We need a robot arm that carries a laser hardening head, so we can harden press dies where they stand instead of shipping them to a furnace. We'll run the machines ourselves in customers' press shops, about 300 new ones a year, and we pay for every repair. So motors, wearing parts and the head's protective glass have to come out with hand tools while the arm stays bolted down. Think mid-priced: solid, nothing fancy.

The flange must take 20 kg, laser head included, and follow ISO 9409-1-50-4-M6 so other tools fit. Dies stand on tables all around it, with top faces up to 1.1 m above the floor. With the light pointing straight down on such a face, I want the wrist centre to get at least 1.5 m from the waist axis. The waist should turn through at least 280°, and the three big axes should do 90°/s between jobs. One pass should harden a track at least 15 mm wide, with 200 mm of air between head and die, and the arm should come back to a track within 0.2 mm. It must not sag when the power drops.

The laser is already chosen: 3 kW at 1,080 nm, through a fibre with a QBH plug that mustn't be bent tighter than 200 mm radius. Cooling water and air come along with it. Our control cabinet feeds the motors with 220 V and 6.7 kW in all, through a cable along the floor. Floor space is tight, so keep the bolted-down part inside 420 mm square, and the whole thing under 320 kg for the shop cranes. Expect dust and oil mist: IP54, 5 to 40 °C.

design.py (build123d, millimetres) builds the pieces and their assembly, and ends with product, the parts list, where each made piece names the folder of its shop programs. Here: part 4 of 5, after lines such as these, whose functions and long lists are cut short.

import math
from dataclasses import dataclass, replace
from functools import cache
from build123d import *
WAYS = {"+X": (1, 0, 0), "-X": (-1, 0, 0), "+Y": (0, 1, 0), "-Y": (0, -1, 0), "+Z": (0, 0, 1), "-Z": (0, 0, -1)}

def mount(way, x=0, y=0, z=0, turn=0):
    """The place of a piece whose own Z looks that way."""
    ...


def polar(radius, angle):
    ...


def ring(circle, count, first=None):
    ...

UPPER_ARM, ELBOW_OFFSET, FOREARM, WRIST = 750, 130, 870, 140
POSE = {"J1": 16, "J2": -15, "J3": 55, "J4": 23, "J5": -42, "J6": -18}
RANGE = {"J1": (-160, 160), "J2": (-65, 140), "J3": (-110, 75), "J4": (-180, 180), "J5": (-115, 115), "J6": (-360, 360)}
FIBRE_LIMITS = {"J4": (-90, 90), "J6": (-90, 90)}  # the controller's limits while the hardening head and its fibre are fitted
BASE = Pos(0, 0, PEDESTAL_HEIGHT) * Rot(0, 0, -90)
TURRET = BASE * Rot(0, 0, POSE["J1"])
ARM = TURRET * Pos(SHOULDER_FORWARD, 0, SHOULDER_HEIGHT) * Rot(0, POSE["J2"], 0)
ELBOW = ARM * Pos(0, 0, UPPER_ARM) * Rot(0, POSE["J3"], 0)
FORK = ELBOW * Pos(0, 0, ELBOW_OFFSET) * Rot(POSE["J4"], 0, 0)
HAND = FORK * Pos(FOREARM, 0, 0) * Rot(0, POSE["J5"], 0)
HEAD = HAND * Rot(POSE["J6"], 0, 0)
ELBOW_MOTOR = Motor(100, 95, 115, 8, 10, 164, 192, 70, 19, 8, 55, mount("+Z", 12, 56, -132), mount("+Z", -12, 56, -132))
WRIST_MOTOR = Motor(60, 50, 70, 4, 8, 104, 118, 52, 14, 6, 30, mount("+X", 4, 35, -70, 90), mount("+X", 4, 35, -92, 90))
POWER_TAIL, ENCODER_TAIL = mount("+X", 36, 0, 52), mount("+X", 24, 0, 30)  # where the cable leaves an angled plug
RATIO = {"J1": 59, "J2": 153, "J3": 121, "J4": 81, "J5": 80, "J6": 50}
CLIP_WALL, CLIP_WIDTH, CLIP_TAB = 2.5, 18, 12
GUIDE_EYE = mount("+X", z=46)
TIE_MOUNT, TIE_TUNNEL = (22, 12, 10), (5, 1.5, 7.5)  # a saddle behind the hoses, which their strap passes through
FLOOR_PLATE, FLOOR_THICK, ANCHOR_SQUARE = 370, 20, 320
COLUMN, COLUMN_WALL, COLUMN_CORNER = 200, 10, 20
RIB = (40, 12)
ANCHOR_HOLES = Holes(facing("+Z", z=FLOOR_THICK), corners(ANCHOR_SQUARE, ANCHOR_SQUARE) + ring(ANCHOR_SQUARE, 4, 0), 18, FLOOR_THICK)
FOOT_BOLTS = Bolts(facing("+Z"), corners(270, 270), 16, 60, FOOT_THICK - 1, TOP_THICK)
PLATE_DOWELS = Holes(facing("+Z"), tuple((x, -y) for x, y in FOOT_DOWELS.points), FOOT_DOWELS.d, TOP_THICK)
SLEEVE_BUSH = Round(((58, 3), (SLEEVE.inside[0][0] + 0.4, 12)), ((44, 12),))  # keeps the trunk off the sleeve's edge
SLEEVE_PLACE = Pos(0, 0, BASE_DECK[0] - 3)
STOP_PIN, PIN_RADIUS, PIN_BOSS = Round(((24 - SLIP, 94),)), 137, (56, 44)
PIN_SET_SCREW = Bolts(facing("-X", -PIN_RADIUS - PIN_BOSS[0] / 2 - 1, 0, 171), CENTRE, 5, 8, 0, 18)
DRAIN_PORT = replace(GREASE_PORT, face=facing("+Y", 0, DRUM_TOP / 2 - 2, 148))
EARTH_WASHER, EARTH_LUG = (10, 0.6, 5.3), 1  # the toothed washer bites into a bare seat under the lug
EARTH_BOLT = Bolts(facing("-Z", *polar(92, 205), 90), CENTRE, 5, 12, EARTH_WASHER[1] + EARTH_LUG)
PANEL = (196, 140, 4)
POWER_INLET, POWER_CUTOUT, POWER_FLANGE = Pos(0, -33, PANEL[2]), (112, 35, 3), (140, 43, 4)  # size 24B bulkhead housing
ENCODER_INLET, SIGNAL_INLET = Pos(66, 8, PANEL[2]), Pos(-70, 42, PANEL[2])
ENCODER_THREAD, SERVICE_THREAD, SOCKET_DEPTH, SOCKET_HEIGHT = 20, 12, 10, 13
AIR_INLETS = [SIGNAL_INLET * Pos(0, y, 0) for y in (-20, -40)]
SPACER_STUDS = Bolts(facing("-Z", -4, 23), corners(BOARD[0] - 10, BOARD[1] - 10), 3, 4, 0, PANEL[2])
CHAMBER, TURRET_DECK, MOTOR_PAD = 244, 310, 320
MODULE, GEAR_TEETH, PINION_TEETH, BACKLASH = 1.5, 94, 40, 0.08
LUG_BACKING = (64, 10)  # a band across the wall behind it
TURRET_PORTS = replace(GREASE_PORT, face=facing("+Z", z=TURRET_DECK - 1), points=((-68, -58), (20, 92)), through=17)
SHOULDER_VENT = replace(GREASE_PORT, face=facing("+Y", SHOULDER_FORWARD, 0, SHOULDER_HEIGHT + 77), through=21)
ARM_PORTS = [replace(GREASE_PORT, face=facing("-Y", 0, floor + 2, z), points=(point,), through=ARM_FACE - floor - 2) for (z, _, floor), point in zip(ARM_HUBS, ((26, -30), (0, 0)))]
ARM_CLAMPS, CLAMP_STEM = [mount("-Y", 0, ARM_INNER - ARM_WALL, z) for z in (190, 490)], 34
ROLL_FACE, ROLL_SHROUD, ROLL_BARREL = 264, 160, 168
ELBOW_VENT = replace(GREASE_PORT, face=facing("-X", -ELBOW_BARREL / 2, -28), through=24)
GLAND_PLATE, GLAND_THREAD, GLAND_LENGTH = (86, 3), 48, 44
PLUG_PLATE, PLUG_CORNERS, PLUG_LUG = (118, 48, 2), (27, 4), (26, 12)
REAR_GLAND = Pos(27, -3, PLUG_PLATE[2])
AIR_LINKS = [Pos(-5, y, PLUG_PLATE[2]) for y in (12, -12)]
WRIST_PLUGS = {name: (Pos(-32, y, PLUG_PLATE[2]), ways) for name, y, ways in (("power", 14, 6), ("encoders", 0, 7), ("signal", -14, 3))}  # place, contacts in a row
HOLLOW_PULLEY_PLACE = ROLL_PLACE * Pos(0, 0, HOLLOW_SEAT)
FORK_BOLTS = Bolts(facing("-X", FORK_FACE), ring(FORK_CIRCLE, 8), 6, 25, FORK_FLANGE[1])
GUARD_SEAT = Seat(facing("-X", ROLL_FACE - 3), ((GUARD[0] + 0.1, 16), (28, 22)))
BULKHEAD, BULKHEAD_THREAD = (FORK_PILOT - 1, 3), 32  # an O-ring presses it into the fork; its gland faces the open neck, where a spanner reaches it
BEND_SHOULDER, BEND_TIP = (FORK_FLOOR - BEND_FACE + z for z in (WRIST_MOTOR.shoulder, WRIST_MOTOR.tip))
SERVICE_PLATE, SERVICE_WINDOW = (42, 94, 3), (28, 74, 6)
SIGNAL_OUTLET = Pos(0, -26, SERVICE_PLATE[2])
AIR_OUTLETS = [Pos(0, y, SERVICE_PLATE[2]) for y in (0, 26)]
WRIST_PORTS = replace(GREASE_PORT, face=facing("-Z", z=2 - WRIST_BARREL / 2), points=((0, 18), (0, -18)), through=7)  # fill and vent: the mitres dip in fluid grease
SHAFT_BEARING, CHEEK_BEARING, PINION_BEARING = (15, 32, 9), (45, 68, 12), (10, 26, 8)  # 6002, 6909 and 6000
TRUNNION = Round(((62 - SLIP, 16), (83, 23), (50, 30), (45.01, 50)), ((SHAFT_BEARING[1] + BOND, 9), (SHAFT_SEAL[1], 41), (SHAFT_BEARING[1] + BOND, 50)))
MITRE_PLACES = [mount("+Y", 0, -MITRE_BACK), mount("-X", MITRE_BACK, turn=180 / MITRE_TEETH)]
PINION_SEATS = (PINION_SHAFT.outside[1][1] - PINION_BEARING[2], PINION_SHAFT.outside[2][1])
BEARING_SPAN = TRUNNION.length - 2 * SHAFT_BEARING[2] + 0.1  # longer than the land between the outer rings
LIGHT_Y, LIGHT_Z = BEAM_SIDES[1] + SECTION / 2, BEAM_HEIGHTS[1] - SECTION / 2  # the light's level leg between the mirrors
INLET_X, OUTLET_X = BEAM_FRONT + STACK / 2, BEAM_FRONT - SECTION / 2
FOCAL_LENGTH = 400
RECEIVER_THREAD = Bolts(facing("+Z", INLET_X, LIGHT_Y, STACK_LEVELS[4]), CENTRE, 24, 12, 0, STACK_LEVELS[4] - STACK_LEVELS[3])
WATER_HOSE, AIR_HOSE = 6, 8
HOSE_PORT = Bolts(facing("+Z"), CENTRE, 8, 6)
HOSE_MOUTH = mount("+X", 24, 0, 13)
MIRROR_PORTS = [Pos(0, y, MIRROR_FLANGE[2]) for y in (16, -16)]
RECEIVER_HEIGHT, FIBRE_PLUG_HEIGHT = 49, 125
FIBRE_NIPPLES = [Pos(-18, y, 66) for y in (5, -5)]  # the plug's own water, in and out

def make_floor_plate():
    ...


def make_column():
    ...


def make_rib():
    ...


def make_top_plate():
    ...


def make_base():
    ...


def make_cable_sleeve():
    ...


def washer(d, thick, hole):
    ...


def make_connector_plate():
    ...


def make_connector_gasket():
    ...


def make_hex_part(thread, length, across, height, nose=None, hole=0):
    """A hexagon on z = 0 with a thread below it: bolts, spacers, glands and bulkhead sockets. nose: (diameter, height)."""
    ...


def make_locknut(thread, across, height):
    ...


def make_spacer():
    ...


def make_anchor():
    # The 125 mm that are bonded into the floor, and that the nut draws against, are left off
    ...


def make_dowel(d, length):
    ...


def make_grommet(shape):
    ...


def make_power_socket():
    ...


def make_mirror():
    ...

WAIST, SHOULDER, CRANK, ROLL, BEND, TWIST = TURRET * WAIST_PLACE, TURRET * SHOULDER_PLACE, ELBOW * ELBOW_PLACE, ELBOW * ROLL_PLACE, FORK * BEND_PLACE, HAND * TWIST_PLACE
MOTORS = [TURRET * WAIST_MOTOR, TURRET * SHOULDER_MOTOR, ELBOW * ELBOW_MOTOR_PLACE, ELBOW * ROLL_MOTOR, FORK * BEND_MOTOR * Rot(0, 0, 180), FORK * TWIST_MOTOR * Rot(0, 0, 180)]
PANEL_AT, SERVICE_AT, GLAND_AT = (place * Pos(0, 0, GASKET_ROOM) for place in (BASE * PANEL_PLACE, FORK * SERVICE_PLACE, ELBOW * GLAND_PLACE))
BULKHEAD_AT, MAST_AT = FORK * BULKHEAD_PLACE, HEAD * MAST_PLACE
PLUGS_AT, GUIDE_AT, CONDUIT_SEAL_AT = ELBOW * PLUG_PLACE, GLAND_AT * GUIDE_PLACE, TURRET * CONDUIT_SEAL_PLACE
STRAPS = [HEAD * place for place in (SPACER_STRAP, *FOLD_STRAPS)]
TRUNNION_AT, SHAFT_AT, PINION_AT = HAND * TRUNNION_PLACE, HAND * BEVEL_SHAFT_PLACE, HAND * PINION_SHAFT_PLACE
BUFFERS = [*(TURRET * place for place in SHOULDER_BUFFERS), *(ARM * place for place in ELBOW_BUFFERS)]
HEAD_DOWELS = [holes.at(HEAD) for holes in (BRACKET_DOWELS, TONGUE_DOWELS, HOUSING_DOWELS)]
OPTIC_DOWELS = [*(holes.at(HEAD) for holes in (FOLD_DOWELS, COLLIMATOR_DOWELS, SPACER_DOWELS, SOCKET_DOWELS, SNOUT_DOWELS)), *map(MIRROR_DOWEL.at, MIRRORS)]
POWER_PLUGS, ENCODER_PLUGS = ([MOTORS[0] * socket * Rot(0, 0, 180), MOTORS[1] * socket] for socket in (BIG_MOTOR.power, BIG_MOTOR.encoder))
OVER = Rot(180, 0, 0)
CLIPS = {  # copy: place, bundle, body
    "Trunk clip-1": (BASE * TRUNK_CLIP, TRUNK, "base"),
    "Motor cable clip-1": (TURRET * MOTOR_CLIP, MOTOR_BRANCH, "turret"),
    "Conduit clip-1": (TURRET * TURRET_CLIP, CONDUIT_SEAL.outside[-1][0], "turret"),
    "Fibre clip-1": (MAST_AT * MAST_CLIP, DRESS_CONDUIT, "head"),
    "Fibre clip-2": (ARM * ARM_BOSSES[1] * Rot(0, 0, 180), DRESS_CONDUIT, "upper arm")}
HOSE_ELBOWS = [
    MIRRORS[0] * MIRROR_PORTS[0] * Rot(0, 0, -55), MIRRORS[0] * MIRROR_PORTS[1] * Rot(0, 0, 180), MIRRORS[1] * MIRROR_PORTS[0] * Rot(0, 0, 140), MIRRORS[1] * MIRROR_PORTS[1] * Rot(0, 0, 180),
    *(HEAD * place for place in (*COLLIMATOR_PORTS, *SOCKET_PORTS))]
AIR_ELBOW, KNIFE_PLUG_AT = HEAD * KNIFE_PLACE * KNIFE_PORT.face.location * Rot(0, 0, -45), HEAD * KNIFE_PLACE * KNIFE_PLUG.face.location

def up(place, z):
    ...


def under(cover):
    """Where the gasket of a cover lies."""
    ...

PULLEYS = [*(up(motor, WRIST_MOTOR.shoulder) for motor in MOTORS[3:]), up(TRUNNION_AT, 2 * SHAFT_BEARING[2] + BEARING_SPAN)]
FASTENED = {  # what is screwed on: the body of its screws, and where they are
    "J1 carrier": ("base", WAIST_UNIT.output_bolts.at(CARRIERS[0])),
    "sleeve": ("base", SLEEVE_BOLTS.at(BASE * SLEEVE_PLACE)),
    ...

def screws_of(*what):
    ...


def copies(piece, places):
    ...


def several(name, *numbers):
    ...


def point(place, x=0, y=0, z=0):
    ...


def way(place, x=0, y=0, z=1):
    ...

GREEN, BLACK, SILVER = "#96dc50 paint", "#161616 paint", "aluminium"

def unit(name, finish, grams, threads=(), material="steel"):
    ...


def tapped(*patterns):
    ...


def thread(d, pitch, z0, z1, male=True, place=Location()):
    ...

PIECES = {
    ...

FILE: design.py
    "Conduit gland": unit("conduit gland M48 for corrugated conduit of 27 mm bore", "black plastic", 55, thread(GLAND_THREAD, 1.5, 0, -9), "PA6"),
    "Wrist gland": unit("cable gland M32 with split insert", "black plastic", 25, thread(BULKHEAD_THREAD, 1.5, 0, -9), "PA6"),
    "Power plug": unit("angled motor power plug M23, 6 poles", "black plastic", 110, thread(28, 1.5, -8, 0, False), "aluminium"),
    "Encoder plug": unit("angled encoder plug M12, 8 poles", "chrome", 35, thread(14, 1, -8, 0, False), "brass"),
    **{name: unit(f"positionable elbow fitting M8 with locknut and sealing ring, with barb and union nut for PU hose {hose}x{hose - 2}", "chrome", grams, thread(8, 1.25, 0, -HOSE_PORT.length), "stainless steel 304")
       for name, hose, grams in (("Hose elbow", WATER_HOSE, 22), ("Air elbow", AIR_HOSE, 32))},
    "Fold mirror": unit("water-cooled copper flat mirror 50 mm, gold coated, water ways nickel plated", "chrome", 880, tapped(*(HOSE_PORT.at(place) for place in MIRROR_PORTS)), "copper"),
    "Shaping mirror": unit(f"water-cooled copper integrating mirror 50 mm, f {FOCAL_LENGTH}, spot 20 x 2, water ways nickel plated", "chrome", 880, tapped(*(HOSE_PORT.at(place) for place in MIRROR_PORTS)), "copper"),
    "Collimating lens": unit("fused silica lens 50 mm, f 100, coated for 1080 nm", "clear", 24, material="glass"),
    "Window": unit("fused silica protective window 50 x 2", "clear", 9, material="glass"),
    "Fibre socket": unit("QBH fibre receiver with bayonet lock", SILVER, 300, thread(24, 1.5, 0, -RECEIVER_THREAD.length), "aluminium"),
    "Fibre plug": unit("water-cooled QBH fibre connector 3 kW, 2 l/min", "chrome", 280, material="stainless steel 304")}

# ---------------------------------------------------------------- what moves
PINNED_IN = [(copy, piece) for name, pieces in (
    ("Head dowel", ["Adapter disc-1"] * 2 + ["Head bracket-1"] * 2 + ["Mirror housing-1"] * 2),
    ("Optic dowel", ["Mirror housing-1"] * 2 + ["Fold housing-1"] * 2 + ["Collimator housing-1"] * 2 + ["Spacer block-1"] * 2 + ["Mirror housing-1"] * 2 + ["Fold housing-1", "Mirror housing-1"]))
    for copy, piece in zip(several(name, *range(1, len(pieces) + 1)), pieces)]
MOVING = {
    "base": ["Floor plate-1"],
    "turret": ["Turret-1", "J1 reducer case-1", "J2 reducer case-1", *several("Large motor", 1, 2), "Lip seal-1", "Waist grommet-1", "O-ring 186x2-1", "O-ring 182x2-1", *several("O-ring 115x2", 1, 2), "Eye bolt-1",
               "Grease plug-5", "Stop block-1", "Conduit seal-1", *(copy for name in ("Buffer block", "Buffer pad", "Grease plug", "Power plug", "Encoder plug") for copy in several(name, 1, 2))],
    "upper arm": ["Upper arm-1", "J2 reducer carrier-1", "J3 reducer carrier-1", "O-ring 110x2-1", "O-ring 75x2-1", *(copy for name in ("Buffer block", "Buffer pad", "Grease plug") for copy in several(name, 3, 4)),
                  *several("Conduit clamp", 1, 2)],
    "elbow": ["Elbow housing-1", "Motor hood-1", "Rear cover-1", "J3 reducer case-1", "Elbow motor-1", "O-ring 140x2-1", "O-ring 95x2-2", "J4 reducer case-1", "Wrist motor-1", "Motor plate-1",
              "J4 belt-1", "Grease plug-6", *several("Belt plug", 1, 2), "Hood gasket-1", "Rear gasket-1", "Gland gasket-1", "Gland plate-1", "Conduit gland-1", "Locknut M48-1", "Conduit guide-1",
              "Plug plate-1", "Wrist gland-2", "Locknut M32-2", *several("Air union", 5, 6), *several("Locknut M12", 7, 8)],
    "forearm": ["Forearm-1", "Fork-1", *several("Fork cover", 1, 2), "J4 reducer carrier-1", "Cable guard-1", "Wrist bulkhead-1", "Wrist gland-1", "Locknut M32-1", "J5 circular spline-1", "Bearing cap-1",
                "Cheek bearing outer ring-1", *several("Wrist motor", 2, 3), *several("Motor plate", 2, 3), "J5 belt-1", "J6 belt-1", "Service plate-1", "Signal socket-2", *several("Air union", 3, 4),
                *several("Locknut M12", 4, 5, 6), *several("Fork gasket", 1, 2), "Service gasket-1", "Guard bush-1", "O-ring 75x2-2", "Roll hub-1", "Flange dowel-2"],
    "wrist": ["Wrist body-1", "J5 flexspline-1", "Trunnion-1", "Cheek bearing inner ring-1", *several("Shaft bearing outer ring", 1, 2), "J6 circular spline-1", "Pinion housing-1",
              *several("Pinion bearing outer ring", 1, 2), "Shaft seal-1", *(f"O-ring {d}x2-1" for d in (52, 62, 84)), *several("Grease plug", 7, 8)],
    "head": ["J6 flexspline-1", "Tool flange-1", "Flange dowel-1", "Adapter disc-1", "Head bracket-1", "Box section-1", "Head beam-1", "Beam lid-1", "Mast-1", "Mirror housing-1", "Fold housing-1",
             "Collimator housing-1", "Spacer block-1", "Socket block-1", "Snout-1", "Window holder-1", "Air knife-1", "Fold mirror-1", "Shaping mirror-1", "Collimating lens-1", "Window-1",
             "Mast foot-1", "Air elbow-1", "Set screw M5-3", *several("Nut strip", 1, 2, 3), *several("O-ring 45x2", 1, 2), "Fibre socket-1", "Fibre plug-1", *several("Hose elbow", *range(1, len(HOSE_ELBOWS) + 1)),
             *several("O-ring 54x2", *range(1, 6)), "O-ring 28x2-1", *several("Tie mount", 1, 2, 3), *(dowel for dowel, _ in PINNED_IN)],
    "J1 centre gear": ["J1 reducer input-1", "Centre gear-1"],
    "J1 rotor": ["Large rotor-1", "Waist pinion-1", "Pinion washer-1"],
    "J2 rotor": ["Large rotor-2", "J2 input gear-1"],
    "J3 rotor": ["Elbow rotor-1", "J3 input gear-1"],
    "J4 input": ["J4 reducer input-1", "Hollow pulley-1", *several("Set screw M5", 1, 2)],
    "J4 rotor": ["Wrist rotor-1", "Roll pulley-1", "Pulley flange-1"],
    "J5 input": ["J5 wave generator-1", "Wrist pulley-4", "Pulley flange-5"],
    "J5 rotor": ["Wrist rotor-2", "Wrist pulley-1", "Pulley flange-2"],
    "J6 input": ["J6 wave generator-1", "Pinion shaft-1", *several("Pinion bearing inner ring", 1, 2), "Circlip-1", *several("Gear key", 2, 3), "Mitre shim-2", "Mitre gear-2", "Set screw M4-2"],
    "J6 bevel shaft": ["Bevel shaft-1", "Bearing spacer-1", "Mitre shim-1", "Mitre gear-1", "Set screw M4-1", "Gear key-1", "Pulley key-1", *several("Shaft bearing inner ring", 1, 2), "Wrist pulley-3", "Pulley flange-4"],
    "J6 rotor": ["Wrist rotor-3", "Wrist pulley-2", "Pulley flange-3"]}
BODIES = {name: listed + [clip for clip, (_, _, body) in CLIPS.items() if body == name] + screws_of(*(held for held, (body, _) in FASTENED.items() if body == name)) for name, listed in MOVING.items()}


def axis(name, on, moves, frame, along):
    return {"name": name, "type": "hinge", "on": on, "moves": moves, "at": point(frame), "axis": way(frame, *WAYS[along]), "range": [end - POSE[name] for end in RANGE[name]]}


def spindle(name, on, frame, along="+Z"):
    return {"name": name, "type": "hinge", "on": on, "moves": name, "at": point(frame), "axis": way(frame, *WAYS[along])}


JOINTS = [
    axis("J1", "base", "turret", WAIST, "+Z"), axis("J2", "turret", "upper arm", ARM, "+Y"), axis("J3", "upper arm", "elbow", ELBOW, "+Y"),
    axis("J4", "elbow", "forearm", FORK * Pos(ROLL_FACE, 0, 0), "+X"), axis("J5", "forearm", "wrist", HAND, "+Y"), axis("J6", "wrist", "head", HEAD * Pos(WRIST, 0, 0), "+X"),
    spindle("J1 centre gear", "turret", WAIST), spindle("J1 rotor", "turret", MOTORS[0], "-Z"), spindle("J2 rotor", "turret", SHOULDER), spindle("J3 rotor", "elbow", CRANK),
    spindle("J4 input", "elbow", ROLL, "-Z"), spindle("J4 rotor", "elbow", MOTORS[3]), spindle("J5 input", "forearm", BEND), spindle("J5 rotor", "forearm", MOTORS[4]),
    spindle("J6 input", "wrist", TWIST, "-Z"), spindle("J6 bevel shaft", "wrist", SHAFT_AT), spindle("J6 rotor", "forearm", MOTORS[5])]
COUPLES = [
    {"follows": "J1 centre gear", "drive": "J1", "ratio": RATIO["J1"], "between": ["J1 reducer input-1", "J1 reducer carrier-1"], "unit": True},
    {"follows": "J1 rotor", "drive": "J1 centre gear", "ratio": -GEAR_TEETH / PINION_TEETH, "between": ["Waist pinion-1", "Centre gear-1"]},
    {"follows": "J2 rotor", "drive": "J2", "ratio": RATIO["J2"], "between": ["J2 input gear-1", "J2 reducer carrier-1"], "unit": True},
    {"follows": "J3 rotor", "drive": "J3", "ratio": -RATIO["J3"], "between": ["J3 input gear-1", "J3 reducer carrier-1"], "unit": True},
    {"follows": "J4 input", "drive": "J4", "ratio": -RATIO["J4"], "between": ["J4 reducer input-1", "J4 reducer carrier-1"], "unit": True},
    *({"follows": f"{j} input", "drive": j, "ratio": -RATIO[j], "between": [f"{j} wave generator-1", f"{j} flexspline-1"], "unit": True} for j in ("J5", "J6")),
    {"follows": "J4 rotor", "drive": "J4 input", "between": ["Roll pulley-1", "Hollow pulley-1"], "belt": "J4 belt-1"},
    {"follows": "J5 rotor", "drive": "J5 input", "between": ["Wrist pulley-1", "Wrist pulley-4"], "belt": "J5 belt-1"},
    {"follows": "J6 bevel shaft", "drive": "J6 input", "ratio": -1, "between": ["Mitre gear-1", "Mitre gear-2"]},
    # The belt comes from the fork, so the J6 rotor also turns degree for degree with J5
    {"follows": "J6 rotor", "drive": "J6 bevel shaft", "between": ["Wrist pulley-2", "Wrist pulley-3"], "belt": "J6 belt-1"}]
DRIVES = [
    {"joint": "J1", "by": ["Large motor-1", "Large rotor-1"], "rated": 1080, "peak": 1960, "speed": 120, "brake": True},
    {"joint": "J2", "by": ["Large motor-2", "Large rotor-2"], "rated": 1225, "peak": 3060, "speed": 115, "brake": True},
    {"joint": "J3", "by": ["Elbow motor-1", "Elbow rotor-1"], "rated": 600, "peak": 1500, "speed": 135, "brake": True},
    {"joint": "J4", "by": ["Wrist motor-1", "Wrist rotor-1"], "rated": 86, "peak": 255, "speed": 220, "brake": True},
    {"joint": "J5", "by": ["Wrist motor-2", "Wrist rotor-2"], "rated": 82, "peak": 178, "speed": 220, "brake": True},
    {"joint": "J6", "by": ["Wrist motor-3", "Wrist rotor-3"], "rated": 39, "peak": 98, "speed": 360, "brake": True, "with": "J5"}]
JOINS = [
    *([part, plate, "weld"] for part in ("Column-1", "Rib-1", "Rib-2") for plate in ("Floor plate-1", "Top plate-1")),  # MAG fillets
    *([rib, "Column-1", "weld"] for rib in several("Rib", 1, 2)),
    *([dowel, "Top plate-1", "press"] for dowel in several("Foot dowel", 1, 2)),
    ["Flange dowel-1", "Tool flange-1", "press"],
    ["Flange dowel-2", "Fork-1", "press"],
    ["Conduit clip-1", "Conduit seal-1", "clamp"],
    *([seal, "Turret-1", "press"] for seal in ("Lip seal-1", "Waist grommet-1")),
    *([f"Buffer pad-{k}", f"Buffer block-{k}", "glue"] for k in range(1, len(BUFFERS) + 1)),
    *([dowel, piece, "press"] for dowel, piece in PINNED_IN),
    ["Sleeve bush-1", "Cable sleeve-1", "press"],
    ["Hollow pulley-1", "J4 reducer input-1", "press"],
    ["Shaft seal-1", "Trunnion-1", "press"],
    ["Guard bush-1", "Cable guard-1", "press"],
    ["Cable guard-1", "Forearm-1", "glue"],  # retaining compound
    ["Cheek bearing inner ring-1", "Trunnion-1", "press"],
    ["Cheek bearing outer ring-1", "Bearing cap-1", "glue"],
    *([f"{name} bearing {part} ring-{k}", seat, how] for name, shaft, housing in (("Shaft", "Bevel shaft-1", "Trunnion-1"), ("Pinion", "Pinion shaft-1", "Pinion housing-1"))
      for k in (1, 2) for part, seat, how in (("inner", shaft, "press"), ("outer", housing, "glue")))]


# ---------------------------------------------------------------- order of assembly
def put(what, frame=Location(), side="+Z", travel=40):
    return {"put": what if isinstance(what, list) else [what], "from": way(frame, *WAYS[side]), "travel": travel}


def screw_on(held):
    bolts = FASTENED[held][1]
    return put(screws_of(held), bolts.face.location, travel=bolts.length + 4)


def fit(what, held, travel=40, side="+Z"):
    """Puts a piece on along its screws, and screws it tight."""
    return [put(what, FASTENED[held][1].face.location, side, travel), screw_on(held)]


def group(name, first, *steps):
    return {"group": name, "steps": [{"put": first if isinstance(first, list) else [first]}, *steps]}


def wave_unit(j):
    return [f"{j} circular spline-1", f"{j} flexspline-1", f"{j} wave generator-1"]


def belt_motor(j, k, pulley, *more):
    return group(f"{j} motor", [f"Wrist motor-{k}", f"Wrist rotor-{k}"], *fit(f"Motor plate-{k}", f"{j} motor", side="-Z"), put(pulley, MOTORS[k + 2]), *more)


def buffers(*numbers):
    return [step for k in numbers for step in (group(f"buffer {k}", f"Buffer block-{k}", put(f"Buffer pad-{k}", BUFFERS[k - 1])), *fit(f"@buffer {k}", f"buffer {k}", 25))]


def bearing(name, k=1):
    return [f"{name} bearing {part} ring-{k}" for part in ("inner", "outer")]


def dowels(pattern, *numbers):
    return put(several("Head dowel" if pattern in HEAD_DOWELS else "Optic dowel", *numbers), pattern.face.location, travel=20)


def shut(sheet, cover, held, travel=40):
    return [put(sheet, under(held), travel=travel), *fit(cover, held, travel)]


ARM_ORDER = group(  # the arm is built and wired on a stand that leaves its foot open
    "arm", ["J1 reducer case-1", "J1 reducer carrier-1", "J1 reducer input-1"], *fit("Centre gear-1", "centre gear"), put("O-ring 186x2-1", travel=90), put("O-ring 95x2-1", side="-Z"),
    *fit("Turret-1", "J1 case", 110, "-Z"), put("Lip seal-1"), group("base", "Base-1", put("Stop pin-1", travel=50), put("Set screw M5-4", BASE, "-X")),
    *fit("@base", "J1 carrier", 100), put("O-ring 60x2-1", side="-Z", travel=150), *fit("Cable sleeve-1", "sleeve", 330),
    put("Sleeve bush-1", side="-Z"), put(several("Grease plug", 1, 2), travel=15), put("Grease plug-5", TURRET, "+Y"), put("Eye bolt-1"),
    *fit("Stop block-1", "J1 stop"), put("Grease plug-9", BASE, "+Y"),
    group("J1 motor", ["Large motor-1", "Large rotor-1"], put("Waist pinion-1", MOTORS[0], travel=60), *fit("Pinion washer-1", "pinion")),
    put("O-ring 115x2-1"), *fit("@J1 motor", "J1 motor", 360),

    group("J2 reducer", ["J2 reducer case-1", "J2 reducer carrier-1", "J2 input gear-1"], put("O-ring 182x2-1", SHOULDER), put("O-ring 110x2-1", SHOULDER, "-Z")),
    *fit("@J2 reducer", "J2 case", 120), *buffers(1, 2),
    put("O-ring 115x2-2", MOTORS[1], "-Z"), *fit(["Large motor-2", "Large rotor-2"], "J2 motor", 110),
    *fit("Upper arm-1", "J2 carrier", 60), put(several("Grease plug", 3, 4), ARM, "-Y"), *buffers(3, 4),

    group("elbow", ["J3 reducer case-1", "J3 reducer carrier-1", "J3 input gear-1"], put("O-ring 140x2-1", CRANK, travel=80), put("O-ring 75x2-1", CRANK, "-Z"), *fit("Elbow housing-1", "J3 case", 110, "-Z")),
    *fit("@elbow", "J3 carrier", 60, "-Z"),
    group("J3 motor", ["Elbow motor-1", "Elbow rotor-1"], put("O-ring 95x2-2", MOTORS[2], travel=70)), *fit("@J3 motor", "J3 motor", 150),
    group("J4 reducer", ["J4 reducer case-1", "J4 reducer carrier-1", "J4 reducer input-1"], put("Hollow pulley-1", ROLL), put("Set screw M5-1", ROLL, "+X"), put("Set screw M5-2", ROLL, "+Y")),
    *fit("@J4 reducer", "J4 case", 150), *fit("Roll hub-1", "J4 carrier"),
    # The belt is hung on the hollow pulley from the elbow's open back. The motor follows, low in its slots, enters the slack loop and is drawn up; a worn belt leaves the same way.
    put("J4 belt-1", ROLL), belt_motor("J4", 1, "Roll pulley-1", *fit("Pulley flange-1", "J4 pulley")), *fit("@J4 motor", "J4 plate", 190),
    put("Belt plug-1", ELBOW, "+X"), put("Belt plug-2", ELBOW, "+Y"), put("Grease plug-6", ELBOW, "-X"),
    group("gland", "Gland plate-1", put("Conduit gland-1", GLAND_AT), put("Locknut M48-1", GLAND_AT, "-Z"), *fit("Conduit guide-1", "guide", side="-Z")), *shut("Gland gasket-1", "@gland", "gland plate"),

    group("forearm", "Forearm-1", put("Cable guard-1", FORK, "-X"), put("Guard bush-1", FORK, "-X")), *fit("@forearm", "forearm", 160),
    group("bulkhead", "Wrist bulkhead-1", put("Wrist gland-1", BULKHEAD_AT, "-Z"), put("Locknut M32-1", BULKHEAD_AT)),
    group("bevel cartridge", "Bevel shaft-1", put(bearing("Shaft"), SHAFT_AT, travel=90), put("Bearing spacer-1", SHAFT_AT, travel=90), put("Trunnion-1", SHAFT_AT, travel=90),
          put("Shaft seal-1", SHAFT_AT, travel=50), put(bearing("Shaft", 2), SHAFT_AT), put("Mitre shim-1", SHAFT_AT, "-Z"), put(["Gear key-1", "Pulley key-1"], SHAFT_AT, "+X"),
          put("Mitre gear-1", SHAFT_AT, "-Z"), put("Set screw M4-1", HAND * MITRE_PLACES[0], "+Y"), put("O-ring 62x2-1", SHAFT_AT, "-Z")),
    group("pinion cartridge", "Pinion shaft-1", put(bearing("Pinion"), PINION_AT, "-Z"), put("Pinion housing-1", PINION_AT, travel=90), put(bearing("Pinion", 2), PINION_AT), put("Circlip-1", PINION_AT),
          put("Mitre shim-2", PINION_AT, "-Z"), put(several("Gear key", 2, 3), PINION_AT, "+X"), put("Mitre gear-2", TWIST), put("Set screw M4-2", HAND * MITRE_PLACES[1], "+Y")),
    group("J5 reducer", wave_unit("J5"), put("O-ring 52x2-1", BEND, "-Z")), group("J6 reducer", wave_unit("J6"), put("O-ring 84x2-1", TWIST)),
    group("tool flange", "Tool flange-1", put("Flange dowel-1", HEAD, "+X")),  # pressed on the bench, with the flange's back on a ring anvil
    group("wrist", "Fork-1", put("Wrist body-1", FORK, "+X", 160), *fit("@J5 reducer", "J5 case", 60), screw_on("J5 output"), *fit("@bevel cartridge", "trunnion", 100),
          put(bearing("Cheek"), SHAFT_AT, travel=60), *fit("Bearing cap-1", "bearing cap", 60), *fit("@pinion cartridge", "pinion housing", 120), *fit("@J6 reducer", "J6 case", 60),
          put(several("Grease plug", 7, 8), HAND, "-Z", 15), *fit("@tool flange", "tool flange"), put("@bulkhead", BULKHEAD_AT, "-Z"), put("O-ring 75x2-2", BULKHEAD_AT, "-Z"),
          put("Flange dowel-2", FORK, "-X"),
          # The wrist's own harness is laid here, on the bench, and its gland is tightened.
          belt_motor("J5", 2, "Wrist pulley-1"), *fit("@J5 motor", "J5 plate", 150), put("Wrist pulley-4", BEND), put("J5 belt-1", BEND), *fit("Pulley flange-2", "J5 pulley"), *fit("Pulley flange-5", "J5 input"),
          belt_motor("J6", 3, "Wrist pulley-2"), *fit("@J6 motor", "J6 plate", 150), put("Wrist pulley-3", SHAFT_AT), put("J6 belt-1", SHAFT_AT), *fit("Pulley flange-3", "J6 pulley"), *fit("Pulley flange-4", "bevel shaft"),
          group("service plate", "Service plate-1", put(["Signal socket-2", *several("Air union", 3, 4)], SERVICE_AT), put(several("Locknut M12", 4, 5, 6), SERVICE_AT, "-Z")),
          *shut("Service gasket-1", "@service plate", "service plate"),
          *shut("Fork gasket-1", "Fork cover-1", "left cover"), *shut("Fork gasket-2", "Fork cover-2", "right cover")),
    put("@wrist", FORK, "+X", 60),
    *({"put": [screw], "path": [[30 * v for v in way(place)], [80 * v for v in way(place, *spot, 0)]]} for screw, place, spot in zip(screws_of("fork"), FORK_BOLTS.at(FORK).places(), FORK_BOLTS.points)),

    # The arm's harness is pulled in here, and what holds it is closed round it.
    *fit("Trunk clip-1", "Trunk clip-1", 100), *fit("Earth lock washer-1", "earth"), put("Waist grommet-1"), *fit("Motor cable clip-1", "Motor cable clip-1"),
    group("conduit end", "Conduit seal-1", put("Conduit clip-1", CONDUIT_SEAL_AT)), *fit("@conduit end", "Conduit clip-1"),
    *({"put": [f"Conduit clamp-{k}"], "path": [[-(LUG_BACKING[1] + 1) * v for v in way(ARM, 0, 1, 0)], [along * v for v in way(ARM)], [-120 * v for v in way(ARM, 0, 1, 0)]]} for k, along in ((1, -140), (2, 160))),
    screw_on("conduit clamp 1"), screw_on("conduit clamp 2"),
    group("plug plate", "Plug plate-1", put("Wrist gland-2", PLUGS_AT), put("Locknut M32-2", PLUGS_AT, "-Z"), put(several("Air union", 5, 6), PLUGS_AT), put(several("Locknut M12", 7, 8), PLUGS_AT, "-Z")),
    *fit("@plug plate", "plug plate"),

    put("Power plug-1", MOTORS[0], "+Y", 20), put("Encoder plug-1", MOTORS[0], "+Y", 20), put("Power plug-2", MOTORS[1], "+Y", 20), put("Encoder plug-2", MOTORS[1], "+Y", 20),
    group("connector plate", "Connector plate-1", *fit("Power socket-1", "power socket"), put(["Encoder socket-1", "Signal socket-1", *several("Air union", 1, 2)], PANEL_AT),
          put(["Locknut M20-1", *several("Locknut M12", 1, 2, 3)], PANEL_AT, "-Z"), put(several("Board spacer", 1, 2, 3, 4), PANEL_AT, "-Z"), *fit("Battery board-1", "board")),
    *shut("Connector gasket-1", "@connector plate", "connector plate"),
    *shut("Hood gasket-1", "Motor hood-1", "hood", 130), *shut("Rear gasket-1", "Rear cover-1", "rear cover"), put("O-ring 290x2-1", side="-Z"))

ORDER = [
    {"put": ["Floor plate-1"]}, put("Column-1"), put(several("Rib", 1, 2), travel=340), put("Top plate-1"), put(several("Foot dowel", 1, 2)),
    put(several("Anchor", 1, 2, 3, 4)), put(several("Washer", 1, 2, 3, 4), travel=50), put(several("Anchor nut", 1, 2, 3, 4), travel=50),
    ARM_ORDER, put("@arm"),
    *({"put": [copy], "path": [[0, 0, FOOT_BOLTS.length + 4], [300 * v for v in way(BASE, *spot, 0)]]} for k, spot in enumerate(FOOT_BOLTS.points, 1) for copy in (f"Washer-{k + 4}", f"Foot bolt-{k}")),

    group("window", "Window holder-1", put("Window-1", HEAD), put("O-ring 45x2-2", HEAD), *fit("Air knife-1", "air knife"), put("Set screw M5-3", KNIFE_PLUG_AT), put("Air elbow-1", HEAD)),
    group("optics", "Mirror housing-1", dowels(HEAD_DOWELS[2], 5, 6),
          dowels(OPTIC_DOWELS[6], 12), put("O-ring 54x2-1", HEAD), *fit("Shaping mirror-1", "shaping mirror", 80), put(several("Hose elbow", 3, 4), HEAD),
          dowels(OPTIC_DOWELS[0], 1, 2), put("O-ring 54x2-3", HEAD, "+X"), *fit("Fold housing-1", "fold housing"),
          dowels(OPTIC_DOWELS[5], 11), put("O-ring 54x2-4", HEAD, "-Z"), *fit("Fold mirror-1", "fold mirror", 80), put(several("Hose elbow", 1, 2), HEAD, "-Z"),
          dowels(OPTIC_DOWELS[1], 3, 4), put("O-ring 54x2-5", HEAD), *fit("Collimator housing-1", "collimator"), put("Collimating lens-1", HEAD), put("O-ring 45x2-1", HEAD),
          dowels(OPTIC_DOWELS[2], 5, 6), *fit("Spacer block-1", "spacer block"), dowels(OPTIC_DOWELS[3], 7, 8), put("O-ring 28x2-1", HEAD), *fit("Socket block-1", "socket block"),
          put("Fibre socket-1", HEAD), *(put(f"Hose elbow-{k + 1}", HOSE_ELBOWS[k], travel=10) for k in range(4, 8)),
          dowels(OPTIC_DOWELS[4], 9, 10), put("O-ring 54x2-2", HEAD, "-Z"), *fit("Snout-1", "snout"), *fit("@window", "window holder")),
    *fit("Adapter disc-1", "adapter"), dowels(HEAD_DOWELS[0], 1, 2), *fit("Head bracket-1", "bracket"), put("Box section-1", HEAD, "+X", 50), dowels(HEAD_DOWELS[1], 3, 4), *fit("Head beam-1", "tongue"),
    put("Nut strip-1", HEAD, "+X", 80), screw_on("box section"),
    group("mast", "Mast-1", *fit("Mast foot-1", "mast")), put(several("Nut strip", 2, 3), HEAD, "+X", 80), *fit("@mast", "mast foot 1"), screw_on("mast foot 2"),
    *fit("@optics", "mirror housing", 60, "-Z"), *fit("Beam lid-1", "lid"),
    *(step for holder in (*several("Tie mount", 1, 2, 3), *several("Fibre clip", 1, 2)) for step in fit(holder, holder)),
    {**put("Fibre plug-1", HEAD, travel=50), "turn": {"at": point(HEAD, INLET_X, LIGHT_Y), "axis": way(HEAD), "angle": 90}}]


# ---------------------------------------------------------------- wiring
# The cabinet (not drawn) holds the six servo drivers, the brake relays, and the stop button, which drops the drivers' contactor and the brakes.
# Rail               Source                          Current                       Reaches
# 3 x 220 V, PWM     one driver an axis              10, 10, 7.5, 3 x 2.4 A        U, V, W of each motor: power socket, motor wires; J1 to J3 peak at 18, 25 and 18 A, on its 40 A poles
# 24 V               one brake relay an axis         0.9, 0.9, 0.8, 3 x 0.3 A      each spring brake: power socket, motor wires
# PE                 the cabinet's earth bar                                       the base's earth screw; each motor's case, and by its flange the link
# 5 V                the drivers' encoder supply     0.6 A, fuse F1                six encoders with their RS-485 pairs: encoder socket, battery board, encoder cable
# 3.6 V              cells BT1, BT2 on that board    0.5 mA                        the encoders' turn counters: encoder cable
# 24 V, two signals  the cabinet's I/O               2 A                           the signal socket on the fork
# Screens            each has a pin at both ends                                   the encoders' cases; the board's four mounting pads and the sockets' shells, and so the base
AXES = tuple(POSE)
ENCODER_TRUNK = ["5V_IN", "GND", *(f"{j}_SD{sign}" for j in AXES for sign in "+-")]
ENCODER_CORES = ("red", "black", "green", "yellow", "white", "brown", "screen")
ENCODER_NETS = [net for j in AXES for net in ("+5V", "GND", f"{j}_SD+", f"{j}_SD-", "VBAT", "GND", "SCREEN")]
MOTOR_WIRES = [(2.5, 10, 0.9), (2.5, 10, 0.9), (1.5, 7.5, 0.8), *[(0.5, 2.4, 0.3)] * 3]  # mm2, amps of motor and brake
MOTOR_CORES = (("U", "brown"), ("V", "black"), ("W", "grey"), ("PE", "green-yellow"), ("BRAKE+", "red"), ("BRAKE-", "blue"))
TOOL_CORES = (("TOOL_24V", "brown", 2), ("TOOL_IN", "white", 2), ("TOOL_0V", "blue", 2), ("TOOL_OUT", "black", 2), ("SCREEN", "screen", 0))


def end(on, by, place, **more):
    return {"on": on, "by": by, "at": point(place), "out": way(place), "row": way(place, 1, 0, 0), **more}


def behind(socket):
    return up(socket, -SOCKET_DEPTH) * OVER


def clipped(copy):
    place, d, _ = CLIPS[copy]
    return {"by": copy, "after": copy, "at": point(place, d / 2 + CLIP_TAB, 0, d / 2 + CLIP_WALL), "along": way(place, 0, 1, 0)}


def led(frame, *points):
    return [point(frame, *p) for p in points]


def motor_ends(k):
    j = AXES[k]
    if k < 2:
        return {f"{j} power": end(f"Large motor-{k + 1}", "M23 6", POWER_PLUGS[k] * POWER_TAIL, drawn=f"Power plug-{k + 1}", keyed=f"insert coded {j}"),
                f"{j} encoder": end(f"Large motor-{k + 1}", "M12 8", ENCODER_PLUGS[k] * ENCODER_TAIL, drawn=f"Encoder plug-{k + 1}", keyed=f"sleeve marked {j}")}
    on, m = ("Elbow motor-1", ELBOW_MOTOR) if k == 2 else (f"Wrist motor-{k - 2}", WRIST_MOTOR)
    return {f"{j} power": end(on, "Mega-Fit 2x3" if k == 2 else "Mini-Fit 2x3", MOTORS[k] * m.power, keyed=f"sleeve marked {j}"), f"{j} encoder": end(on, "Micro-Fit 2x4", MOTORS[k] * m.encoder, keyed=f"sleeve marked {j}")}


def motor_cores(k):
    """Net, size, colour and amps of each."""
    j, (area, amps, brake) = AXES[k], MOTOR_WIRES[k]
    loads = (amps, amps, amps, 0, brake, brake)
    return [(net if net == "PE" else f"{j}_{net}", area if n < 4 else min(area, 1.5), colour, loads[n]) for n, (net, colour) in enumerate(MOTOR_CORES)]


def motor_wires(k, source, target):
    """Loose, fine-stranded cores: they bear over 1300 degrees of twist a metre. source, target: (end, which of its groups of pins)."""
    pin = lambda name, which, n: f"{name}.{len(MOTOR_CORES) * which + n}"
    return [[net, pin(*source, n), pin(*target, n), f"{area} mm2 flex PTFE 600 V {colour}", amps] for n, (net, area, colour, amps) in enumerate(motor_cores(k), 1)]


def motor_cable(k):
    """Above the waist grommet the cores keep their round jacket, on which the M23 plug's gland seals."""
    return {"kind": "4x2.5+2x1.5 PUR servo cable 600 V", "from": f"{AXES[k]} jacket", "to": f"{AXES[k]} power",
            "cores": [[net, str(n), str(n), f"{colour} {area} mm2", amps] for n, (net, area, colour, amps) in enumerate(motor_cores(k), 1)]}


def encoder_cable(k, source, target):
    count = len(ENCODER_CORES)
    return {"kind": "6x0.14 screened robot cable, twisted pairs", "from": source[0], "to": target[0],
            "cores": [[ENCODER_NETS[count * k + n], str(count * source[1] + n + 1), str(count * target[1] + n + 1), colour, 0.1 * (colour != "screen")] for n, colour in enumerate(ENCODER_CORES)]}


def tool_lines():
    return [{"kind": "4x0.25 screened robot cable", "from": "signal in", "to": "signal out", "cores": [[net, str(n), str(n), colour, amps] for n, (net, colour, amps) in enumerate(TOOL_CORES, 1)]},
            *({"kind": "PU hose", "d": 4, "from": f"air in {k}", "to": f"air out {k}"} for k in (1, 2))]


def wrist_plug(name, side=Location(), **more):
    """No two of the three pairs have the same size."""
    place, ways = WRIST_PLUGS[name]
    return end("Plug plate-1", f"Micro-Fit 2x{ways}", PLUGS_AT * place * side, **more)


def sleeved(*via):
    return {"via": list(via), "cover": "sleeve"}


ARM_HARNESS = {  # inside the castings
    "name": "Arm", "after": screws_of("fork")[-1],
    "ends": {
        "power": end("Power socket-1", "spring", behind(PANEL_AT * POWER_INLET),  # crimp contacts that latch in its insert
                     pins={"PE": point(behind(PANEL_AT * POWER_INLET), 50),
                           **{str(6 * k + n + 1): point(behind(PANEL_AT * POWER_INLET), 14 * k - 35, 5 * n - 12.5) for k in range(6) for n in range(6)}}),
        "earth": {"on": screws_of("earth")[0], "by": "ring M5", "at": point(BASE * EARTH_BOLT.face.location, z=EARTH_WASHER[1]), "out": way(BASE, -1, 0, 0), "row": way(BASE, z=-1)},
        **{f"board {k}": {"board": "Battery board-1", "ref": f"J{k}", "keyed": f"sleeve marked J{k}"} for k in (2, 3)},
        "signal in": end("Signal socket-1", "JST PH 5", behind(PANEL_AT * SIGNAL_INLET)),
        "signal out": wrist_plug("signal", OVER, mates="Wrist.signal in"),
        **{f"wrist {name}": wrist_plug(name, OVER, mates=f"Wrist.{name}") for name in ("power", "encoders")},
        **{f"{j} jacket": {"by": "strip", "body": "turret", "at": point(TURRET, z=TURRET_DECK - below), "along": way(TURRET)} for j, below in (("J1", 45), ("J2", 35))},
        **{f"air in {k + 1}": end(f"Air union-{k + 1}", "fitting", behind(PANEL_AT * AIR_INLETS[k])) for k in (0, 1)},
        **{f"air out {k + 1}": end(f"Air union-{k + 5}", "fitting", behind(PLUGS_AT * AIR_LINKS[k])) for k in (0, 1)},
        **{name: plug for k in range(4) for name, plug in motor_ends(k).items()}},

    "holds": {
        "base": clipped("Trunk clip-1"), "motors": clipped("Motor cable clip-1"),
        **{name: {"by": "Conduit seal-1", "after": "Conduit seal-1", "at": point(CONDUIT_SEAL_AT, z=z), "along": way(CONDUIT_SEAL_AT)} for name, z in (("seal", 8), ("turret", 28))},
        "sheath": {"at": point(TURRET, z=TURRET_DECK - 25), "along": way(TURRET)},
        "waist": {"by": "Waist grommet-1", "after": "Waist grommet-1", "at": point(TURRET, z=TURRET_DECK + 4), "along": way(TURRET)},
        **{name: {"by": f"Conduit clamp-{k + 1}", "after": f"Conduit clamp-{k + 1}", "at": point(ARM * ARM_CLAMPS[k], z=CLAMP_STEM), "along": way(ARM)} for k, name in enumerate(("shoulder", "arm"))},
        "elbow": {"by": "Conduit gland-1", "at": point(GLAND_AT, z=GLAND_LENGTH / 2), "along": way(GLAND_AT)}},
    "runs": [
        {"via": ["power", 228, *led(BASE, (-130, -20, 45)), "base"], "cover": "ties"},
        ["power", 200, *led(BASE, (-185, -56, 44), (-150, -58, 80), (-120, -39, 88)), "earth"],
        ["board 2", 220, "base"],
        ["board 3", 220, "base"],
        ["signal in", 235, "base"],
        ["air in 1", 240, "base"],
        ["air in 2", 240, "base"],
        # One turn round the axis, 200 across, winds and unwinds with J1; the rest is 200 degrees of twist a metre, where the screened cables bear 380.
        ["base", 760, *led(BASE, (0, 96, 56), (78, 62, 46), (100, -15, 38), (50, -85, 32), (-30, -85, 30), (-68, -28, 32), (-46, 14, 50), (-10, 10, 90), (0, 0, 135)), "J1 jacket"],
        ["J1 jacket", 10, "J2 jacket", 10, "sheath"],
        {"via": ["sheath", 29, "waist"], "cover": "shrink"},  # glue-lined, and filled between the wires, so that no water runs down the trunk
        ["waist", 122, *led(TURRET, (12, 16, 356)), "motors"],
        ["motors", 129, *led(TURRET, (60, 115, 382)), "J1 power"],
        ["motors", 175, *led(TURRET, (58, 95, 400), (25, 96, 458)), "J1 encoder"],
        ["motors", 107, *led(TURRET, (82, 92, 358)), "J2 power"],
        ["motors", 145, *led(TURRET, (92, 128, 376)), "J2 encoder"],
        {"via": ["waist", 100, *led(TURRET, (-4, -20, 356)), "seal", 20, "turret"], "cover": "shrink"},  # likewise sealed, and round where the conduit's gland closes on it
        {"via": ["turret", 641, *led(TURRET, (14, -175, 350), (85, -225, 328), (150, -200, 370), (165, -166, 460)), "shoulder"], "cover": "conduit 27"},
        {"via": ["shoulder", 302, "arm"], "cover": "conduit 27"},
        {"via": ["arm", 655, *led(ARM, (0, -188, 620), (12, -245, 690), (45, -280, 760), (95, -262, 815), (145, -200, 832)), "elbow"], "cover": "conduit 27"},
        sleeved("elbow", 280, *led(ELBOW, (27, -38, 160), (27, -30, 122), (25, 25, 95), (14, 75, 62)), "J3 power"),
        ["elbow", 290, *led(ELBOW, (24, -34, 160), (20, -26, 124), (12, 25, 92), (-8, 75, 62)), "J3 encoder"],
        sleeved("elbow", 170, *led(ELBOW, (34, -20, 166), (38, 20, 155)), "J4 power"),
        ["elbow", 190, *led(ELBOW, (36, -24, 168), (44, 10, 146), (28, 38, 146)), "J4 encoder"],
        sleeved("elbow", 170, *led(ELBOW, (30, -20, 168), (28, 22, 158)), "wrist power"),
        ["elbow", 170, *led(ELBOW, (30, -20, 168), (28, 20, 156)), "wrist encoders"],
        ["elbow", 175, *led(ELBOW, (30, -20, 166), (28, 20, 146)), "signal out"],
        ["elbow", 145, *led(ELBOW, (24, -20, 168)), "air out 1"],
        ["elbow", 140, *led(ELBOW, (26, -16, 164)), "air out 2"]],
    "wires": [["PE", "power.PE", "earth.1", "2.5 mm2 green-yellow"],
              *(wire for k, target in enumerate([("J1 jacket", 0), ("J2 jacket", 0), ("J3 power", 0), ("J4 power", 0), ("wrist power", 0), ("wrist power", 1)]) for wire in motor_wires(k, ("power", k), target))],
    "cables": [*map(motor_cable, (0, 1)), *(encoder_cable(k, (f"board {k // 3 + 2}", k % 3), (f"{j} encoder", 0) if k < 4 else ("wrist encoders", k - 4)) for k, j in enumerate(AXES)), *tool_lines()]}

PLUGGED = screws_of("plug plate")[-1]
WRIST_HARNESS = {  # its plugs pass the cable guard and the rear gland's body one by one
    "name": "Wrist", "after": "Flange dowel-2",
    "ends": {
        "power": wrist_plug("power", after=PLUGGED), "encoders": wrist_plug("encoders", after=PLUGGED), "signal in": wrist_plug("signal", after=PLUGGED),
        "signal out": end("Signal socket-2", "JST PH 5", behind(SERVICE_AT * SIGNAL_OUTLET)),
        **{f"air in {k + 1}": end(f"Air union-{k + 5}", "fitting", up(PLUGS_AT * AIR_LINKS[k], SOCKET_HEIGHT), after=PLUGGED) for k in (0, 1)},
        **{f"air out {k + 1}": end(f"Air union-{k + 3}", "fitting", behind(SERVICE_AT * AIR_OUTLETS[k])) for k in (0, 1)},
        **motor_ends(4), **motor_ends(5)},
    "holds": {
        "rear": {"by": "Wrist gland-2", "after": PLUGGED, "at": point(PLUGS_AT * REAR_GLAND, z=10), "along": way(PLUGS_AT)},
        "fork": {"by": "Wrist gland-1", "at": point(BULKHEAD_AT, z=-10), "along": way(BULKHEAD_AT)}},
    "runs": [
        sleeved("power", 120, *led(ELBOW, (-70, 14, 172)), "rear"),
        ["encoders", 185, *led(ELBOW, (-80, 14, 156)), "rear"],
        ["signal in", 140, *led(ELBOW, (-76, 14, 150)), "rear"],
        ["air in 1", 85, *led(ELBOW, (-66, 0, 162)), "rear"],
        ["air in 2", 90, *led(ELBOW, (-66, 0, 142)), "rear"],
        # 550 mm lie free along the J4 axis: 330 degrees of twist a metre at the ends of its range, half that with the fibre fitted.
        ["rear", 592, *led(ELBOW, (95, 0, ELBOW_OFFSET), (130, 0, ELBOW_OFFSET), (290, 0, ELBOW_OFFSET)), "fork"],
        sleeved("fork", 128, "J5 power"),
        ["fork", 125, "J5 encoder"],
        sleeved("fork", 190, *led(FORK, (630, -4, -37)), "J6 power"),
        ["fork", 190, *led(FORK, (630, 10, -37)), "J6 encoder"],
        ["fork", 184, *led(FORK, (625, -24, 36), (662, -32, 46)), "signal out"],
        ["fork", 178, *led(FORK, (620, -3, 40), (660, -3, 49)), "air out 1"],
        ["fork", 180, *led(FORK, (625, 20, 36), (662, 26, 46)), "air out 2"]],
    "wires": [wire for k in (4, 5) for wire in motor_wires(k, ("power", k - 4), (f"{AXES[k]} power", 0))],
    "cables": [*(encoder_cable(k, ("encoders", k - 4), (f"{AXES[k]} encoder", 0)) for k in (4, 5)), *tool_lines()]}

SOCKET_HARNESS = {
    "name": "Encoder socket", "after": "Battery board-1",
    "ends": {"socket": end("Encoder socket-1", "solder", behind(PANEL_AT * ENCODER_INLET),
                           pins={str(n): point(behind(PANEL_AT * ENCODER_INLET), *spot) for n, spot in enumerate(ring(13, 10) + ring(6, 4), 1)}),
             "board": {"board": "Battery board-1", "ref": "J1"}},
    "runs": [{"via": ["socket", 90, *led(BASE, (-195, -66, 88), (-180, -50, 88)), "board"], "cover": "twisted"}],
    "wires": [[net, f"socket.{n + 1}", f"board.{n + 1}", f"AWG26 {ENCODER_CORES[n if n < 2 else 2 + n % 2]}", 0.6 if n < 2 else 0.05] for n, net in enumerate(ENCODER_TRUNK)]}


FIBRE_PLUG_AT = up(HEAD * RECEIVER_THREAD.face.location, RECEIVER_HEIGHT)
WATER_ENDS = {**{f"elbow {k}": end(f"Hose elbow-{k}", "fitting", place * HOSE_MOUTH) for k, place in enumerate(HOSE_ELBOWS, 1)},
              **{f"nipple {k}": end("Fibre plug-1", "fitting", FIBRE_PLUG_AT * place) for k, place in enumerate(FIBRE_NIPPLES, 1)}}


def hose_ends(*names):
    return {name: WATER_ENDS[name] for name in names}


def strapped(k, across, d):
    """A hose that is tied to a saddle."""
    return {"tie": f"Tie mount-{k + 1}", "at": point(STRAPS[k], across, 0, TIE_MOUNT[2] + d / 2), "along": way(HEAD)}


def tied_to_plug(angle, d):
    return {"tie": "Fibre plug-1", "at": point(FIBRE_PLUG_AT, *polar(12.2 + d / 2, angle), 108), "along": way(HEAD)}


ARMOURED = 10  # a water hose across its stainless armour
ARMOUR, CONDUIT = "white conduit 7", "conduit 21"
DRESS_PACK = {  # fibre, air, and cooling water out and back, from the laser and its chiller
    # The controller keeps to FIBRE_LIMITS; the bare arm's whole ranges would wring the fibre and bring the mast against the upper arm.
    "name": "Dress pack",
    "ends": {"source": {"by": "open", "at": [-1000, -300, 720], "out": [0.5, 1, 0.4]}, **hose_ends("elbow 3", "nipple 2"), "air": end("Air elbow-1", "fitting", AIR_ELBOW * HOSE_MOUTH),
             "fibre": end("Fibre plug-1", "mould", up(FIBRE_PLUG_AT, FIBRE_PLUG_HEIGHT))},
    "holds": {"arm": clipped("Fibre clip-2"), "mast": clipped("Fibre clip-1"), "mouth": {"at": point(HEAD, 503, 44, 407), "along": way(HEAD, 6, 1, -8)},
              "plug": tied_to_plug(-60, AIR_HOSE), "upper": strapped(0, 9, AIR_HOSE), "lower": strapped(1, 5, AIR_HOSE)},
    "runs": [
        # The clip on the upper arm parts the slack: the loop below it serves J1 and J2, and hangs clear of the floor.
        {"via": ["source", 2020, [-930, -150, 760], [-810, 50, 700], [-640, 170, 520], [-430, 170, 400], [-290, 110, 520], [-250, 50, 850], "arm"], "cover": CONDUIT},
        # Above the clip the conduit slides and turns in the eye on the elbow, so J3 and the wrist draw on the bight behind it, and their twist spreads over the whole run.
        {"via": ["arm", 2900, [-220, 20, 1355], [-205, 160, 1390], [-165, 340, 1375], [-120, 490, 1450], [-90, 495, 1590], [-98, 340, 1675], [-120, 120, 1700], *led(GUIDE_AT * GUIDE_EYE, (0, 0, -90), (0, 0, -30), (0, 0, 30)),
                 [-55, -200, 1735], [-30, -285, 1675], [-10, -345, 1550], [10, -400, 1420], [45, -490, 1320], [95, -610, 1275], [150, -730, 1300], [190, -830, 1385], [210, -920, 1490], [224, -1010, 1555], "mast"], "cover": CONDUIT},
        {"via": ["mast", 150, "mouth"], "cover": CONDUIT},
        {"via": ["mouth", 58, "fibre"], "cover": "white conduit 12"},
        {"via": ["mouth", 418, *led(HEAD, (506, 72, 330), (440, 96, 180), (398, 96, 80)), "elbow 3"], "cover": ARMOUR},
        ["mouth", 124, *led(HEAD, (500, 36, 350)), "nipple 2"],
        ["mouth", 81, "plug", 210, *led(HEAD, (556, 48, 220)), "upper", 165, *led(HEAD, (575, 64, 70)), "lower", 170, *led(HEAD, (556, 84, -105), (525, 82, -130)), "air"]],
    "cables": [{"kind": "grey armoured fibre", "d": 7, "from": "source", "to": "fibre"},
               *({"kind": f"{colour} PU hose", "colour": colour, "d": d, "from": "source", "to": to}
                 for to, colour, d in (("elbow 3", "grey", WATER_HOSE), ("nipple 2", "black", WATER_HOSE), ("air", "black", AIR_HOSE)))]}


def water_link(name, *via, **holds):
    """Smooth hose goes on the fittings' barbs; the corrugated armour only guards it from heat and stray light."""
    return {"name": name, "ends": hose_ends(via[0], via[-1]), "holds": holds, "runs": [{"via": [point(HEAD, *v) if isinstance(v, tuple) else v for v in via], "cover": ARMOUR}],
            "cables": [{"kind": "grey PU hose 6x4", "colour": "grey", "d": WATER_HOSE, "from": via[0], "to": via[-1]}]}


HARNESSES = [  # inhibited coolant runs through the aluminium before the plated copper: fibre plug, socket block, collimator, fold mirror, shaping mirror
    ARM_HARNESS, WRIST_HARNESS, SOCKET_HARNESS, DRESS_PACK,
    {"name": "Plug hose", "ends": hose_ends("nipple 1", "elbow 8"), "runs": [["nipple 1", 300, *led(HEAD, (480, 52, 336), (456, 56, 300), (462, 72, 200)), "elbow 8"]],  # behind the plug
     "cables": [{"kind": "black PU hose", "colour": "black", "d": WATER_HOSE, "from": "nipple 1", "to": "elbow 8"}]},
    water_link("Mirror pipe", "elbow 4", 360, (378, 30, 70), (400, 36, 150), (470, 64, 280), "plug", 320, (512, 0, 356), (535, -24, 316), (562, 4, 236), "upper", 165, (582, 76, 70), "lower", 96, (578, 48, -66), "elbow 2",
               plug={**tied_to_plug(-170, ARMOURED), "along": way(HEAD, 0.2, -1, 1)}, upper=strapped(0, 0, ARMOURED), lower=strapped(1, -5, ARMOURED)),
    water_link("Collimator pipe", "elbow 1", 305, (490, 20, -77), (504, -24, -104), (556, -12, -130), (556, 50, -108), (512, 104, -62), "side", 255, (472, 104, 70), (462, 88, 140), (462, 15, 140), "elbow 5",
               side=strapped(2, 0, ARMOURED)),
    water_link("Socket pipe", "elbow 6", 52, "upper", 200, (570, 48, 215), (558, 28, 240), "elbow 7", upper=strapped(0, -10, ARMOURED))]

TRACKS = (((-1, 30, -18, -5, -12, 7), 0.6, False), ((-19, 28, -15, -27, -11, 20), 0.5, True), ((-36, 31, -20, -48, -12, 33), 0.5, True),
          ((-85, 22, -8, -12, -12, -13), 0.7, False), ((-88, 43, -37, -14, -5, -13), 0.8, True),
          ((76, 43, -33, -37, -9, 52), 1.8, False), ((73, 26, -9, -40, -16, 52), 0.8, True), ((0, 0, 0, 0, 0, 0), 1, False))
SHOW = [{"move": dict(zip(AXES, values)), "seconds": seconds, "steady": steady} for values, seconds, steady in TRACKS]
assert all(low <= POSE[j] + step["move"][j] <= high for step in SHOW for j, (low, high) in FIBRE_LIMITS.items())

if __name__ == "__main__":
    anchors = ANCHOR_HOLES.places()[:4]
    sockets = [PANEL_AT * place for place in (SIGNAL_INLET, *AIR_INLETS)] + [SERVICE_AT * place for place in (SIGNAL_OUTLET, *AIR_OUTLETS)] + [PLUGS_AT * place for place in AIR_LINKS]
    glands = [BULKHEAD_AT * OVER, PLUGS_AT * REAR_GLAND]
    driven_pulleys = [*PULLEYS, up(BEND, BEND_SHOULDER)]
    mitres = [HAND * place for place in MITRE_PLACES]
    shaft_bearings = [TRUNNION_AT, up(TRUNNION_AT, SHAFT_BEARING[2] + BEARING_SPAN)]
    pinion_bearings = [up(PINION_AT, z) for z in PINION_SEATS]
    cheek_bearing = up(TRUNNION_AT, TRUNNION.outside[2][1])
    hollow_pulley = ELBOW * HOLLOW_PULLEY_PLACE
    plugged = [TURRET_PORTS.at(TURRET), *(port.at(ARM) for port in ARM_PORTS), SHOULDER_VENT.at(TURRET), ELBOW_VENT.at(ELBOW), WRIST_PORTS.at(HAND), DRAIN_PORT.at(BASE)]
    pin_screw = BASE * mount("-X", -PIN_RADIUS - STOP_PIN.outside[0][0] / 2 - PIN_SET_SCREW.length, 0, PIN_SET_SCREW.face.origin.Z)
    guard = up(FORK * GUARD_SEAT.face.location, -GUARD_SEAT.steps[0][1])
    mirror_piece = make_mirror()
    assembly = Compound(children=[
        Location() * make_floor_plate(),  # Floor plate-1
        Pos(0, 0, FLOOR_THICK) * make_column(),  # Column-1
        *copies(make_rib(), [Pos(side * (COLUMN + RIB[0]) / 2, 0, FLOOR_THICK) for side in (-1, 1)]),  # Rib
        BASE * make_top_plate(),  # Top plate-1
        *copies(make_anchor(), [up(place, -FLOOR_THICK) for place in anchors]),  # Anchor
        *copies(washer(30, 3, 17), anchors + FOOT_BOLTS.at(BASE).places(FOOT_BOLTS.grip)),  # Washer
        *copies(make_locknut(16, 24, 14.8), [up(place, 3) for place in anchors]),  # Anchor nut
        *copies(make_hex_part(FOOT_BOLTS.d, FOOT_BOLTS.length, 24, 10), FOOT_BOLTS.at(BASE).places(FOOT_BOLTS.grip + 3)),  # Foot bolt
        *copies(make_dowel(10, 24), PLATE_DOWELS.at(BASE).places(-15)),  # Foot dowel
        BASE * make_base(),  # Base-1
        BASE * EARTH_BOLT.face.location * washer(*EARTH_WASHER),  # Earth lock washer-1
        BASE * SLEEVE_PLACE * make_cable_sleeve(),  # Cable sleeve-1
        up(BASE * SLEEVE_PLACE, -SLEEVE_BUSH.outside[0][1]) * make_grommet(SLEEVE_BUSH),  # Sleeve bush-1
        under("connector plate") * make_connector_gasket(),  # Connector gasket-1
        PANEL_AT * make_connector_plate(),  # Connector plate-1
        PANEL_AT * POWER_INLET * make_power_socket(),  # Power socket-1
        PANEL_AT * ENCODER_INLET * make_hex_part(ENCODER_THREAD, SOCKET_DEPTH, 25, 4, (23, 22)),  # Encoder socket-1
        up(PANEL_AT * ENCODER_INLET, -PANEL[2]) * OVER * make_locknut(ENCODER_THREAD, 24, 4),  # Locknut M20-1
        *copies(make_hex_part(SERVICE_THREAD, SOCKET_DEPTH, 16, 4, (12, SOCKET_HEIGHT)), sockets[:4:3]),  # Signal socket
        *copies(make_hex_part(SERVICE_THREAD, SOCKET_DEPTH, 14, 7, (10, SOCKET_HEIGHT), 4), sockets[1:3] + sockets[4:]),  # Air union
        *copies(make_locknut(SERVICE_THREAD, 15, 4), [up(place, -(PANEL, SERVICE_PLATE, PLUG_PLATE)[k // 3][2]) * OVER for k, place in enumerate(sockets)]),  # Locknut M12
        *copies(make_spacer(), SPACER_STUDS.at(PANEL_AT).places()),  # Board spacer
